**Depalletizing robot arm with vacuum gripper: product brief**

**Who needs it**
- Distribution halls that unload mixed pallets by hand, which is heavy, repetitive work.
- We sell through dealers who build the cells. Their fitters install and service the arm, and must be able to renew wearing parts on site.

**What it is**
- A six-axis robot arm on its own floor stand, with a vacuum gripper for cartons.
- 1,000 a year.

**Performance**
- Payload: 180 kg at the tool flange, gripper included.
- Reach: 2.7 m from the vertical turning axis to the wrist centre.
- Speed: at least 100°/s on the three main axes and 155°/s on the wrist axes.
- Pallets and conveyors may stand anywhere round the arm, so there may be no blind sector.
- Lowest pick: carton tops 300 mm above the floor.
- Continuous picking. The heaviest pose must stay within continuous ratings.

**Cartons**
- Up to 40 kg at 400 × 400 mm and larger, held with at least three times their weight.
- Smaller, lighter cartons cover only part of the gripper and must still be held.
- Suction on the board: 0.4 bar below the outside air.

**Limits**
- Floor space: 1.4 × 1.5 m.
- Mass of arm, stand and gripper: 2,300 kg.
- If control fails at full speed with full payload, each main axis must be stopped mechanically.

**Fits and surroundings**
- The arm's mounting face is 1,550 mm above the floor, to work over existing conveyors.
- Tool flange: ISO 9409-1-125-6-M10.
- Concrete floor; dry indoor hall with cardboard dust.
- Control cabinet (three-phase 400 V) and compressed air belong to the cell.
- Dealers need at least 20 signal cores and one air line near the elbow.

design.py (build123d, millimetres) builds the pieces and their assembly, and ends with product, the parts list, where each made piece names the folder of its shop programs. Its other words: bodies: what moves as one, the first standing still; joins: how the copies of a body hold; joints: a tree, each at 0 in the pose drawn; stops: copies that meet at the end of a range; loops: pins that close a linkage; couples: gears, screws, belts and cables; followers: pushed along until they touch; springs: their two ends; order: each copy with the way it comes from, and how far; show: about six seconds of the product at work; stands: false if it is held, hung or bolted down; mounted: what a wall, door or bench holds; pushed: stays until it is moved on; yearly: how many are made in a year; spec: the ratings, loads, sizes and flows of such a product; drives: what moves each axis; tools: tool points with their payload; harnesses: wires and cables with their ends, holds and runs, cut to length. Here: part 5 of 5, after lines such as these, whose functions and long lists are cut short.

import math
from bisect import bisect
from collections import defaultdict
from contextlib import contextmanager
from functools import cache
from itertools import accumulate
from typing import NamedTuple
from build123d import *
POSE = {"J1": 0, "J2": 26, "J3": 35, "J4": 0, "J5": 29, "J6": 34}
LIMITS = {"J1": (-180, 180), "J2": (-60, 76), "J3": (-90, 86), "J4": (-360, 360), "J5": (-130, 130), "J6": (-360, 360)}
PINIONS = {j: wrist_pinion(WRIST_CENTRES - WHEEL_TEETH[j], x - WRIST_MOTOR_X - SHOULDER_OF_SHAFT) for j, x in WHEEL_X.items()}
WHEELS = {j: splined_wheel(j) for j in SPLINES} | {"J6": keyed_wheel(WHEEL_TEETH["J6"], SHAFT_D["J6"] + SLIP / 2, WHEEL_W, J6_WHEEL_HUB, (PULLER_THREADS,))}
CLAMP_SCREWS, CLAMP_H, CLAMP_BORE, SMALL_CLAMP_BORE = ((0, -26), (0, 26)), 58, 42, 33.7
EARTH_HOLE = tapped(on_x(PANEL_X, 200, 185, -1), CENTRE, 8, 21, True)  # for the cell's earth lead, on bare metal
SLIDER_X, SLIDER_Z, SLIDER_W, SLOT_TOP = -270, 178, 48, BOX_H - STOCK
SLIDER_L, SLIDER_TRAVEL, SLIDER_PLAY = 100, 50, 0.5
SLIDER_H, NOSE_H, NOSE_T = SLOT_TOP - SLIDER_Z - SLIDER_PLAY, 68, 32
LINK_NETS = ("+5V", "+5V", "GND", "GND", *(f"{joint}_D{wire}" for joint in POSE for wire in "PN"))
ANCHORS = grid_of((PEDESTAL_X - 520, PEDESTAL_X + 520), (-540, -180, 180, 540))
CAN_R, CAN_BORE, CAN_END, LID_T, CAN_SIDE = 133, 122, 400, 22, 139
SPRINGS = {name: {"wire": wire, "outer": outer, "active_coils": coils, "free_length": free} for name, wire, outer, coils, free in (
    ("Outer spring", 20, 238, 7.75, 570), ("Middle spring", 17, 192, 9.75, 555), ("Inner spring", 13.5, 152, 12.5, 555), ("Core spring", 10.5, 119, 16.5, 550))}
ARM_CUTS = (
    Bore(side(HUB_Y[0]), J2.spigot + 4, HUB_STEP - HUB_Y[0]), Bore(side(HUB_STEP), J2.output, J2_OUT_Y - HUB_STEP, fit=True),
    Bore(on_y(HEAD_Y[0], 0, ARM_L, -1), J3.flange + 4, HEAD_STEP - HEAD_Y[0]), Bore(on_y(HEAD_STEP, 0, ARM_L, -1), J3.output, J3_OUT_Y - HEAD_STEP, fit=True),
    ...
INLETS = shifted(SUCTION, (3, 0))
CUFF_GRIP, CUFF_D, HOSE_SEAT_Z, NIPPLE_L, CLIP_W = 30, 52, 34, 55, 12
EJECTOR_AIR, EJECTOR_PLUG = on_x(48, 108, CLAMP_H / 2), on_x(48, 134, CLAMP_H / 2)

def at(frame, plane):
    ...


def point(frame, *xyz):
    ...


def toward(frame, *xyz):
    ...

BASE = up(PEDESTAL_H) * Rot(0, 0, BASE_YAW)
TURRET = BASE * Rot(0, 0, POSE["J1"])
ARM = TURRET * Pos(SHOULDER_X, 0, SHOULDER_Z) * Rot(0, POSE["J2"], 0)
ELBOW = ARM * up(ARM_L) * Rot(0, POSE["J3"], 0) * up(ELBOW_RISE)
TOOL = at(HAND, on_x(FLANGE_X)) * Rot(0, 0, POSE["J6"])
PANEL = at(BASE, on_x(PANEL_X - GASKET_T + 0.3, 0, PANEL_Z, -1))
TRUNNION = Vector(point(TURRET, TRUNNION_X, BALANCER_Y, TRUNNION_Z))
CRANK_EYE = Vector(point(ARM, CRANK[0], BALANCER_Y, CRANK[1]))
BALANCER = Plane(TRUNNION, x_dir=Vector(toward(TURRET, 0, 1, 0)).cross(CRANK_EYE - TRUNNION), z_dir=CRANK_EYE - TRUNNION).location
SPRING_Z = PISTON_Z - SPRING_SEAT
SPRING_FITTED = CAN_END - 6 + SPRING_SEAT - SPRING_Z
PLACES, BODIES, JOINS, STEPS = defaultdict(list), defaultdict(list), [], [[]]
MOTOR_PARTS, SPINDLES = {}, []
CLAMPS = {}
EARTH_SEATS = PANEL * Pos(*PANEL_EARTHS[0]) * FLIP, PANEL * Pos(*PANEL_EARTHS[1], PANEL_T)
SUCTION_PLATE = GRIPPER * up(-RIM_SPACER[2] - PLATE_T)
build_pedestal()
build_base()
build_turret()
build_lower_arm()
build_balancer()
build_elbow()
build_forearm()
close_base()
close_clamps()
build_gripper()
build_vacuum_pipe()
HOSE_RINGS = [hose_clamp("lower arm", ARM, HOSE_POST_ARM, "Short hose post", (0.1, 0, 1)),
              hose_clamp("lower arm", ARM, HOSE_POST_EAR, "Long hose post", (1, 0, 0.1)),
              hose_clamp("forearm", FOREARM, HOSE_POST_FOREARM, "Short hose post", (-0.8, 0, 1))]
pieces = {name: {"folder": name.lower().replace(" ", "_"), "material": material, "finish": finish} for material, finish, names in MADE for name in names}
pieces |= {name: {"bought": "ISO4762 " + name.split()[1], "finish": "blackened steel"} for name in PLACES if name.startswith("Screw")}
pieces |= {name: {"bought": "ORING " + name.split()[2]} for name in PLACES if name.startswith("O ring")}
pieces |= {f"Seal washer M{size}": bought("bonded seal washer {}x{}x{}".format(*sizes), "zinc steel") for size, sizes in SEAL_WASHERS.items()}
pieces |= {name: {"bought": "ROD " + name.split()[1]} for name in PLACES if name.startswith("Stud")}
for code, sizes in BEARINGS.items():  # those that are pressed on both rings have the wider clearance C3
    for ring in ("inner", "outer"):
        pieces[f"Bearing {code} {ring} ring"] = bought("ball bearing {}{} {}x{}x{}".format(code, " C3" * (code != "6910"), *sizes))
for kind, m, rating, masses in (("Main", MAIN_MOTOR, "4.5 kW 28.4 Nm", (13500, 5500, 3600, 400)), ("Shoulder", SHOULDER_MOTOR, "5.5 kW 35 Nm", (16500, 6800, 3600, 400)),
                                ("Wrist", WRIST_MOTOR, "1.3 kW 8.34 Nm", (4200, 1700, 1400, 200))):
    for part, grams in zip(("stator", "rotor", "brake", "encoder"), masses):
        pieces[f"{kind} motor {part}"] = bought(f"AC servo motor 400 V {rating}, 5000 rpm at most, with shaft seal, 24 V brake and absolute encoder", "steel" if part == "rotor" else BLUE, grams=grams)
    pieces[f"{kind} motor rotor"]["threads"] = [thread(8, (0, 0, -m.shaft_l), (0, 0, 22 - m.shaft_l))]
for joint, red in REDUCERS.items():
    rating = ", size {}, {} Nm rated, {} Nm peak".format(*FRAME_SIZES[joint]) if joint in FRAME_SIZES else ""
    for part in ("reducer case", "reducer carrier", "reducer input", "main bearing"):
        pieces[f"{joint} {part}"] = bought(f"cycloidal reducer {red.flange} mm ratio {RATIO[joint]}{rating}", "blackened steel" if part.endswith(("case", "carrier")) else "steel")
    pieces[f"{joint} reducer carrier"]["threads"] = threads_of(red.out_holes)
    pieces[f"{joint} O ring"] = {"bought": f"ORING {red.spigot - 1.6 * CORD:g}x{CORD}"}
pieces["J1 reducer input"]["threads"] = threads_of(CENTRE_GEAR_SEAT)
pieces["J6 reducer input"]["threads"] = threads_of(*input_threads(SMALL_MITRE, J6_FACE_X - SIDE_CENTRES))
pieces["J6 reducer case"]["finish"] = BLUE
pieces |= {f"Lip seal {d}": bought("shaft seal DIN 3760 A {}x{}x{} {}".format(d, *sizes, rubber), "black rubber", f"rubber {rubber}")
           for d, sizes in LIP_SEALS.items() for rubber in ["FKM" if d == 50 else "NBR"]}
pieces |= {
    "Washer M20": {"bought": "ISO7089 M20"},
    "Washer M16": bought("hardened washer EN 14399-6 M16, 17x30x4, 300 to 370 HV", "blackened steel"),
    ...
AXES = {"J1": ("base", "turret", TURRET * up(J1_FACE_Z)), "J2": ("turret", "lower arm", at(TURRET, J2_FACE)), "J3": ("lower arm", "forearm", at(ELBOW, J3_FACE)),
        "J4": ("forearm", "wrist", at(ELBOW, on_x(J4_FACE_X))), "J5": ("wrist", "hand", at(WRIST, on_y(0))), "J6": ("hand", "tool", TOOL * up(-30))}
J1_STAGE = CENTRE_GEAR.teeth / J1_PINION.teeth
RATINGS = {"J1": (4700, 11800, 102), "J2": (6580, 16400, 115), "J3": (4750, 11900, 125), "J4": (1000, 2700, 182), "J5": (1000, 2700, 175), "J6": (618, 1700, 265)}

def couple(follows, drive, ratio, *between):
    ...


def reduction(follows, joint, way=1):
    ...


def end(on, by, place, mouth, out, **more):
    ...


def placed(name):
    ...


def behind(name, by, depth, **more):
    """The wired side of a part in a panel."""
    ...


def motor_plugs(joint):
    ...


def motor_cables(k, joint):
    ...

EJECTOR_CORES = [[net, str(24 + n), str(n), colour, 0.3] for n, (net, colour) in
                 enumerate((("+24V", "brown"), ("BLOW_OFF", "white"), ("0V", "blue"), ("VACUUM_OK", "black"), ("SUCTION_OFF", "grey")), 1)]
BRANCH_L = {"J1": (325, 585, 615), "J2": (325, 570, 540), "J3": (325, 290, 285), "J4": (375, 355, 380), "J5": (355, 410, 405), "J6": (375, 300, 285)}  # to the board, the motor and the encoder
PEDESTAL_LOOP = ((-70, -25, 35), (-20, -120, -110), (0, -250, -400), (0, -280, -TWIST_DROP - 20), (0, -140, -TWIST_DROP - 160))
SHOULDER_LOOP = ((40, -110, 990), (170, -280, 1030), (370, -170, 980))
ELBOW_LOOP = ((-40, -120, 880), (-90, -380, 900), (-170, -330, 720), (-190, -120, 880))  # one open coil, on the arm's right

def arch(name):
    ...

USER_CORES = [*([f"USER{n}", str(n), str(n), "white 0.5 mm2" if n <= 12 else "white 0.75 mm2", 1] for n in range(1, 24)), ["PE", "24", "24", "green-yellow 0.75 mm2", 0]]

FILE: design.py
MAIN_HARNESS = {
    "name": "Main harness", "after": "Panel gasket-1",
    "ends": {"power": behind("Main connector-1", "heavy-duty 48", 12, drawn="Main connector-1", amps=40, keyed="coding pins") | {"on": "Connector panel-1"},
             "user in": behind("User socket-2", "M23 30", 14, drawn="User socket-2") | {"on": "Connector panel-1"},
             "user out": behind("User socket-1", "M23 30", 14, drawn="User socket-1") | {"on": "Socket bracket-1"},
             "air in": behind("Air union-2", "fitting", 20), "air out": behind("Air union-1", "fitting", 20),
             "ejector air in": behind("Air union-3", "fitting", 20),
             **{name: end("Ejector-1", by, at(placed("Ejector-1"), port), (0, 0, 0), (0, 0, 1)) for name, by, port in (("ejector air", "fitting", EJECTOR_AIR), ("ejector", "M12 5", EJECTOR_PLUG))},
             "earth": end("Connector panel-1", "ring M6", EARTH_SEATS[0], (0, 0, 0), (0, -1, 0), row=toward(EARTH_SEATS[0], 0, 0, 1)),
             **{name: plug for joint in POSE for name, plug in motor_plugs(joint).items()}},
    "holds": {name: {"by": half, "at": point(seat, 0, 0, CLAMP_H / 2), "along": toward(seat, 1, 0, 0)} for name, (_, _, seat, half) in CLAMPS.items()},
    "runs": [{"via": ["power", 295, "base"], "cover": "ties"}, ["power", 130, "earth"], ["user in", 335, "base"], ["air in", 355, "base"], ["ejector air in", 360, "base"],
             {"via": ["base", 1290, *(point(BASE, *spot) for spot in PEDESTAL_LOOP), "post"], "cover": "ties"},
             ["post", 1390, point(BASE, 0, 0, -200), point(BASE, 0, 0, 210), point(TURRET, 0, 0, 370), "turret"],
             ["turret", 420, *arch("ejector"), "ejector"], ["turret", 465, *arch("ejector"), "ejector air"],
             {"via": ["turret", 1130, *(point(TURRET, *spot) for spot in SHOULDER_LOOP), "arm low", 101, "arm high",
                      1300, *(point(ARM, *spot) for spot in ELBOW_LOOP), "casing"], "cover": "braid"},
             ["casing", 400, "user out"], ["casing", 415, "air out"],
             *([f"{joint} board", lengths[0], "base"] for joint, lengths in BRANCH_L.items()),
             *(["turret" if joint in ("J1", "J2") else "casing", length, *arch(joint), f"{joint} {plug}"] for joint, lengths in BRANCH_L.items() for plug, length in zip(("power", "encoder"), lengths[1:]))],
    "cables": [*(cable for k, joint in enumerate(POSE) for cable in motor_cables(k, joint)),
               {"kind": "24x0.5 torsion robot cable", "d": 12.5, "from": "user in", "to": "user out", "cores": USER_CORES},
               {"kind": "5x0.34 torsion robot cable", "d": 5.2, "from": "user in", "to": "ejector", "cores": EJECTOR_CORES},
               {"kind": "PU hose", "d": 10, "from": "air in", "to": "air out"}, {"kind": "PU hose", "d": 10, "from": "ejector air in", "to": "ejector air"}],
    "wires": [["PE", "power.PE", "earth.1", "6 mm2 green-yellow"]],
}
EARTH_STRAP = {
    "name": "Earth strap",
    "ends": {"panel": end("Connector panel-1", "ring M6", EARTH_SEATS[1], (0, 0, 0), (0, -1, 0), row=toward(PANEL, 0, 0, 1)),
             "base": end("Base-1", "ring M8", at(BASE, EARTH_HOLE.face), (0, 0, 0), (-1, 0, 0), row=toward(PANEL, 0, 0, 1))},
    "runs": [["panel", 125, "base"]],
    "wires": [["PE", "panel.1", "base.1", "6 mm2 green-yellow"]],
}
ENCODER_LINK = {
    "name": "Encoder link", "after": "Encoder board-1",
    "ends": {"cabinet": behind("Encoder socket-1", "M23 17", 14, drawn="Encoder socket-1") | {"on": "Connector panel-1"},
             "board": {"board": "Encoder board-1", "ref": "J7"}},
    "runs": [{"via": ["cabinet", 140, "board"], "cover": "twisted"}],
    "wires": [[net, f"cabinet.{n}", f"board.{n}", "AWG24 " + {"+5V": "red", "GND": "black"}.get(net, "blue" if n % 2 else "white"), 0.3] for n, net in enumerate(LINK_NETS, 1)],
}
BATTERY_LEAD = {
    "name": "Battery lead", "after": "Encoder board-1",
    "ends": {"pack": end("Battery pack-1", "lead", placed("Battery pack-1"), (22, 0, 19), (0, 0, 1)), "board": {"board": "Encoder board-1", "ref": "J8"}},
    "runs": [{"via": ["pack", 380, "board"], "cover": "twisted"}],
    "wires": [["BAT1", "pack.1", "board.1", "AWG24 red", 0.01], ["GND", "pack.2", "board.2", "AWG24 black", 0.01]],
}
# The hose slides through its three rings and draws its slack from the loop on the turret's left
HOSE_LOOP = ((-390, 480, 770), (-200, 720, 750), (40, 850, 780), (230, 800, 880), (330, 620, 1000), (402, 420, 1110))
HOSE_WAY = [*(point(TURRET, *p) for p in HOSE_LOOP),
            *(point(HOSE_RINGS[0], 0, 0, z) for z in (-40, 40)), point(ARM, -206, 349, 889), point(ARM, -189, 349, 1052),
            *(point(HOSE_RINGS[1], 0, 0, z) for z in (-40, 40)), point(ELBOW, 330, 235, 10),
            *(point(HOSE_RINGS[2], 0, 0, z) for z in (-40, 40)), *(point(ELBOW, *p) for p in ((751, -25, 168), (971, -70, 191), (1176, -90, 165), (1350, -80, 127), (1455, -80, 20)))]
VACUUM_HOSE = {
    "name": "Vacuum hose",
    "ends": {"pipe": end("Vacuum pipe-1", "fitting", placed("Hose cuff-1"), (0, 0, HOSE_SEAT_Z), (0, 0, 1), drawn="Hose cuff-1", fitted_in_place=True),
             "gripper": end("Hose nipple-1", "fitting", placed("Hose cuff-2"), (0, 0, HOSE_SEAT_Z), (0, 0, 1), drawn="Hose cuff-2")},
    "runs": [{"via": ["pipe", 4600, *HOSE_WAY, "gripper"], "cover": "conduit 44"}],
    "cables": [{"kind": "black PU vacuum hose", "d": 38, "from": "pipe", "to": "gripper"}],
}

product = {
    "name": "Six-axis depalletizing robot arm with vacuum gripper",
    "yearly": 1000,
    "pieces": pieces,
    "bodies": dict(BODIES),
    # Inner bearing rings and hose bushes also get a retaining compound that a puller undoes. Keys, dowels, bronze bushes, lip seals
    # and the inner rings on shafting are drawn at their nominal sizes, and are tight by their tolerances
    "joins": JOINS,
    # The ranges are the bare arm's. With this hose and gripper the program keeps J4 and J6 within half a turn, and the gripper clear of lower arm and pedestal
    "joints": [
        *({"name": j, "type": "hinge", "on": on, "moves": moves, "at": point(place, 0, 0, 0), "axis": toward(place, 0, 0, 1), "range": [end - POSE[j] for end in LIMITS[j]]}
          for j, (on, moves, place) in AXES.items()),
        {"name": "balancer swing", "type": "hinge", "on": "turret", "moves": "balancer", "at": list(TRUNNION), "axis": toward(TURRET, 0, 1, 0)},
        {"name": "balancer stroke", "type": "slide", "on": "balancer", "moves": "balancer rod", "at": point(BALANCER, 0, 0, CAN_END), "axis": toward(BALANCER, 0, 0, 1)},
        {"name": "stop slider", "type": "slide", "on": "base", "moves": "stop slider", "at": point(BASE, SLIDER_X, 0, SLIDER_Z + SLIDER_H / 2), "axis": toward(BASE, 0, 1, 0),
         "range": [-SLIDER_TRAVEL, SLIDER_TRAVEL]},
        *SPINDLES,
    ],
    "stops": [{"joint": "stop slider", "at": way * SLIDER_TRAVEL, "between": [f"Stop buffer-{k}", "Base-1"]} for k, way in ((1, 1), (2, -1))],
    "followers": [{"joint": "stop slider", "between": ["Stop slider-1", "Stop dog-1"], "pushed": True}],
    "loops": [{"between": ["balancer rod", "lower arm"], "at": list(CRANK_EYE), "axis": toward(TURRET, 0, 1, 0)}],
    "springs": [{"copy": f"{spring}-1", "from": ["balancer rod", point(BALANCER, 0, 0, SPRING_Z)], "to": ["balancer", point(BALANCER, 0, 0, SPRING_Z + SPRING_FITTED)]}
                for spring in SPRINGS],
    # The wrist is coupled: the J5 and J6 shafts also turn by J4's angle, and the J6 shaft by J5's too. Each couple has its main term only
    "couples": [
        reduction("J1 input", "J1"), couple("J1 rotor", "J1 input", J1_STAGE, "J1 pinion-1", "Centre gear-1"),
        reduction("J2 rotor", "J2"), reduction("J3 rotor", "J3"), reduction("J4 shaft", "J4"), reduction("J5 input", "J5", -1), reduction("J6 input", "J6"),
        couple("J5 shaft", "J5 input", 1, "Large mitre gear-1", "Large mitre gear-2"),
        couple("J6 front cross shaft", "J6 input", -1, "Small mitre gear-3", "Small mitre gear-4"),
        couple("J6 centre cross shaft", "J6 front cross shaft", -1, "Side gear-1", "Side gear-2"),
        couple("J6 shaft", "J6 centre cross shaft", 1, "Small mitre gear-1", "Small mitre gear-2"),
        *(couple(f"{j} rotor", f"{j} shaft", -WHEELS[j].teeth / PINIONS[j].teeth, f"{j} pinion-1", f"{j} wheel-1") for j in WHEELS),
    ],
    # The J6 motor turns with J4 as well as with J5
    "drives": [{"joint": j, "by": list(MOTOR_PARTS[j][:2]), "rated": rated, "peak": peak, "speed": speed, "brake": True, **{"J5": {"with": "J4"}, "J6": {"with": "J5"}}.get(j, {})}
               for j, (rated, peak, speed) in RATINGS.items()],
    "tools": [{"on": "Tool flange-1", "at": point(TOOL, 0, 0, 0), "payload_kg": 180}],
    "harnesses": [MAIN_HARNESS, EARTH_STRAP, ENCODER_LINK, BATTERY_LEAD, VACUUM_HOSE],
    "order": STEPS[0],
    "stands": False,
    "mounted": ["Pedestal floor-1", *(f"Floor anchor-{k + 1}" for k in range(len(ANCHORS)))],
    "show": [
        {"move": {"J2": -16, "J3": -14, "J5": 30}, "seconds": 1},
        {"move": {"J1": 85, "J2": 4, "J3": -22, "J4": 12, "J5": 18, "J6": 40}, "seconds": 1.5},
        {"move": {"J2": 34, "J3": -24, "J4": 0, "J5": -10}, "seconds": 1},
        {"move": {"J1": 20, "J2": -36, "J3": -4, "J4": -12, "J5": 40, "J6": 0}, "seconds": 1.5},
        {"move": {"J1": -45, "J2": 20, "J3": -2, "J4": 0, "J5": -18, "J6": -40}, "seconds": 1.2},
        {"move": {"J1": 0, "J2": 0, "J3": 0, "J5": 0, "J6": 0}, "seconds": 1},
    ],
    "spec": {"grams": (1020 + 800 + 25) * 1000,
             "mates": [["Tool flange-1", "PCD 125"]],
             "loads": [{"on": "Tool flange-1", "newtons": 1770, "way": [0, 0, -1], "at": point(TOOL, 0, 0, 0)}],
             # the 0.4 bar is below the air outside, not above it
             "flows": [{"of": "air", "bar": 0.4, "in": point(SUCTION_PLATE, *INLETS[0], 2), "out": point(placed("Hose nipple-1"), 0, 0, NIPPLE_L - 8)}]},
}
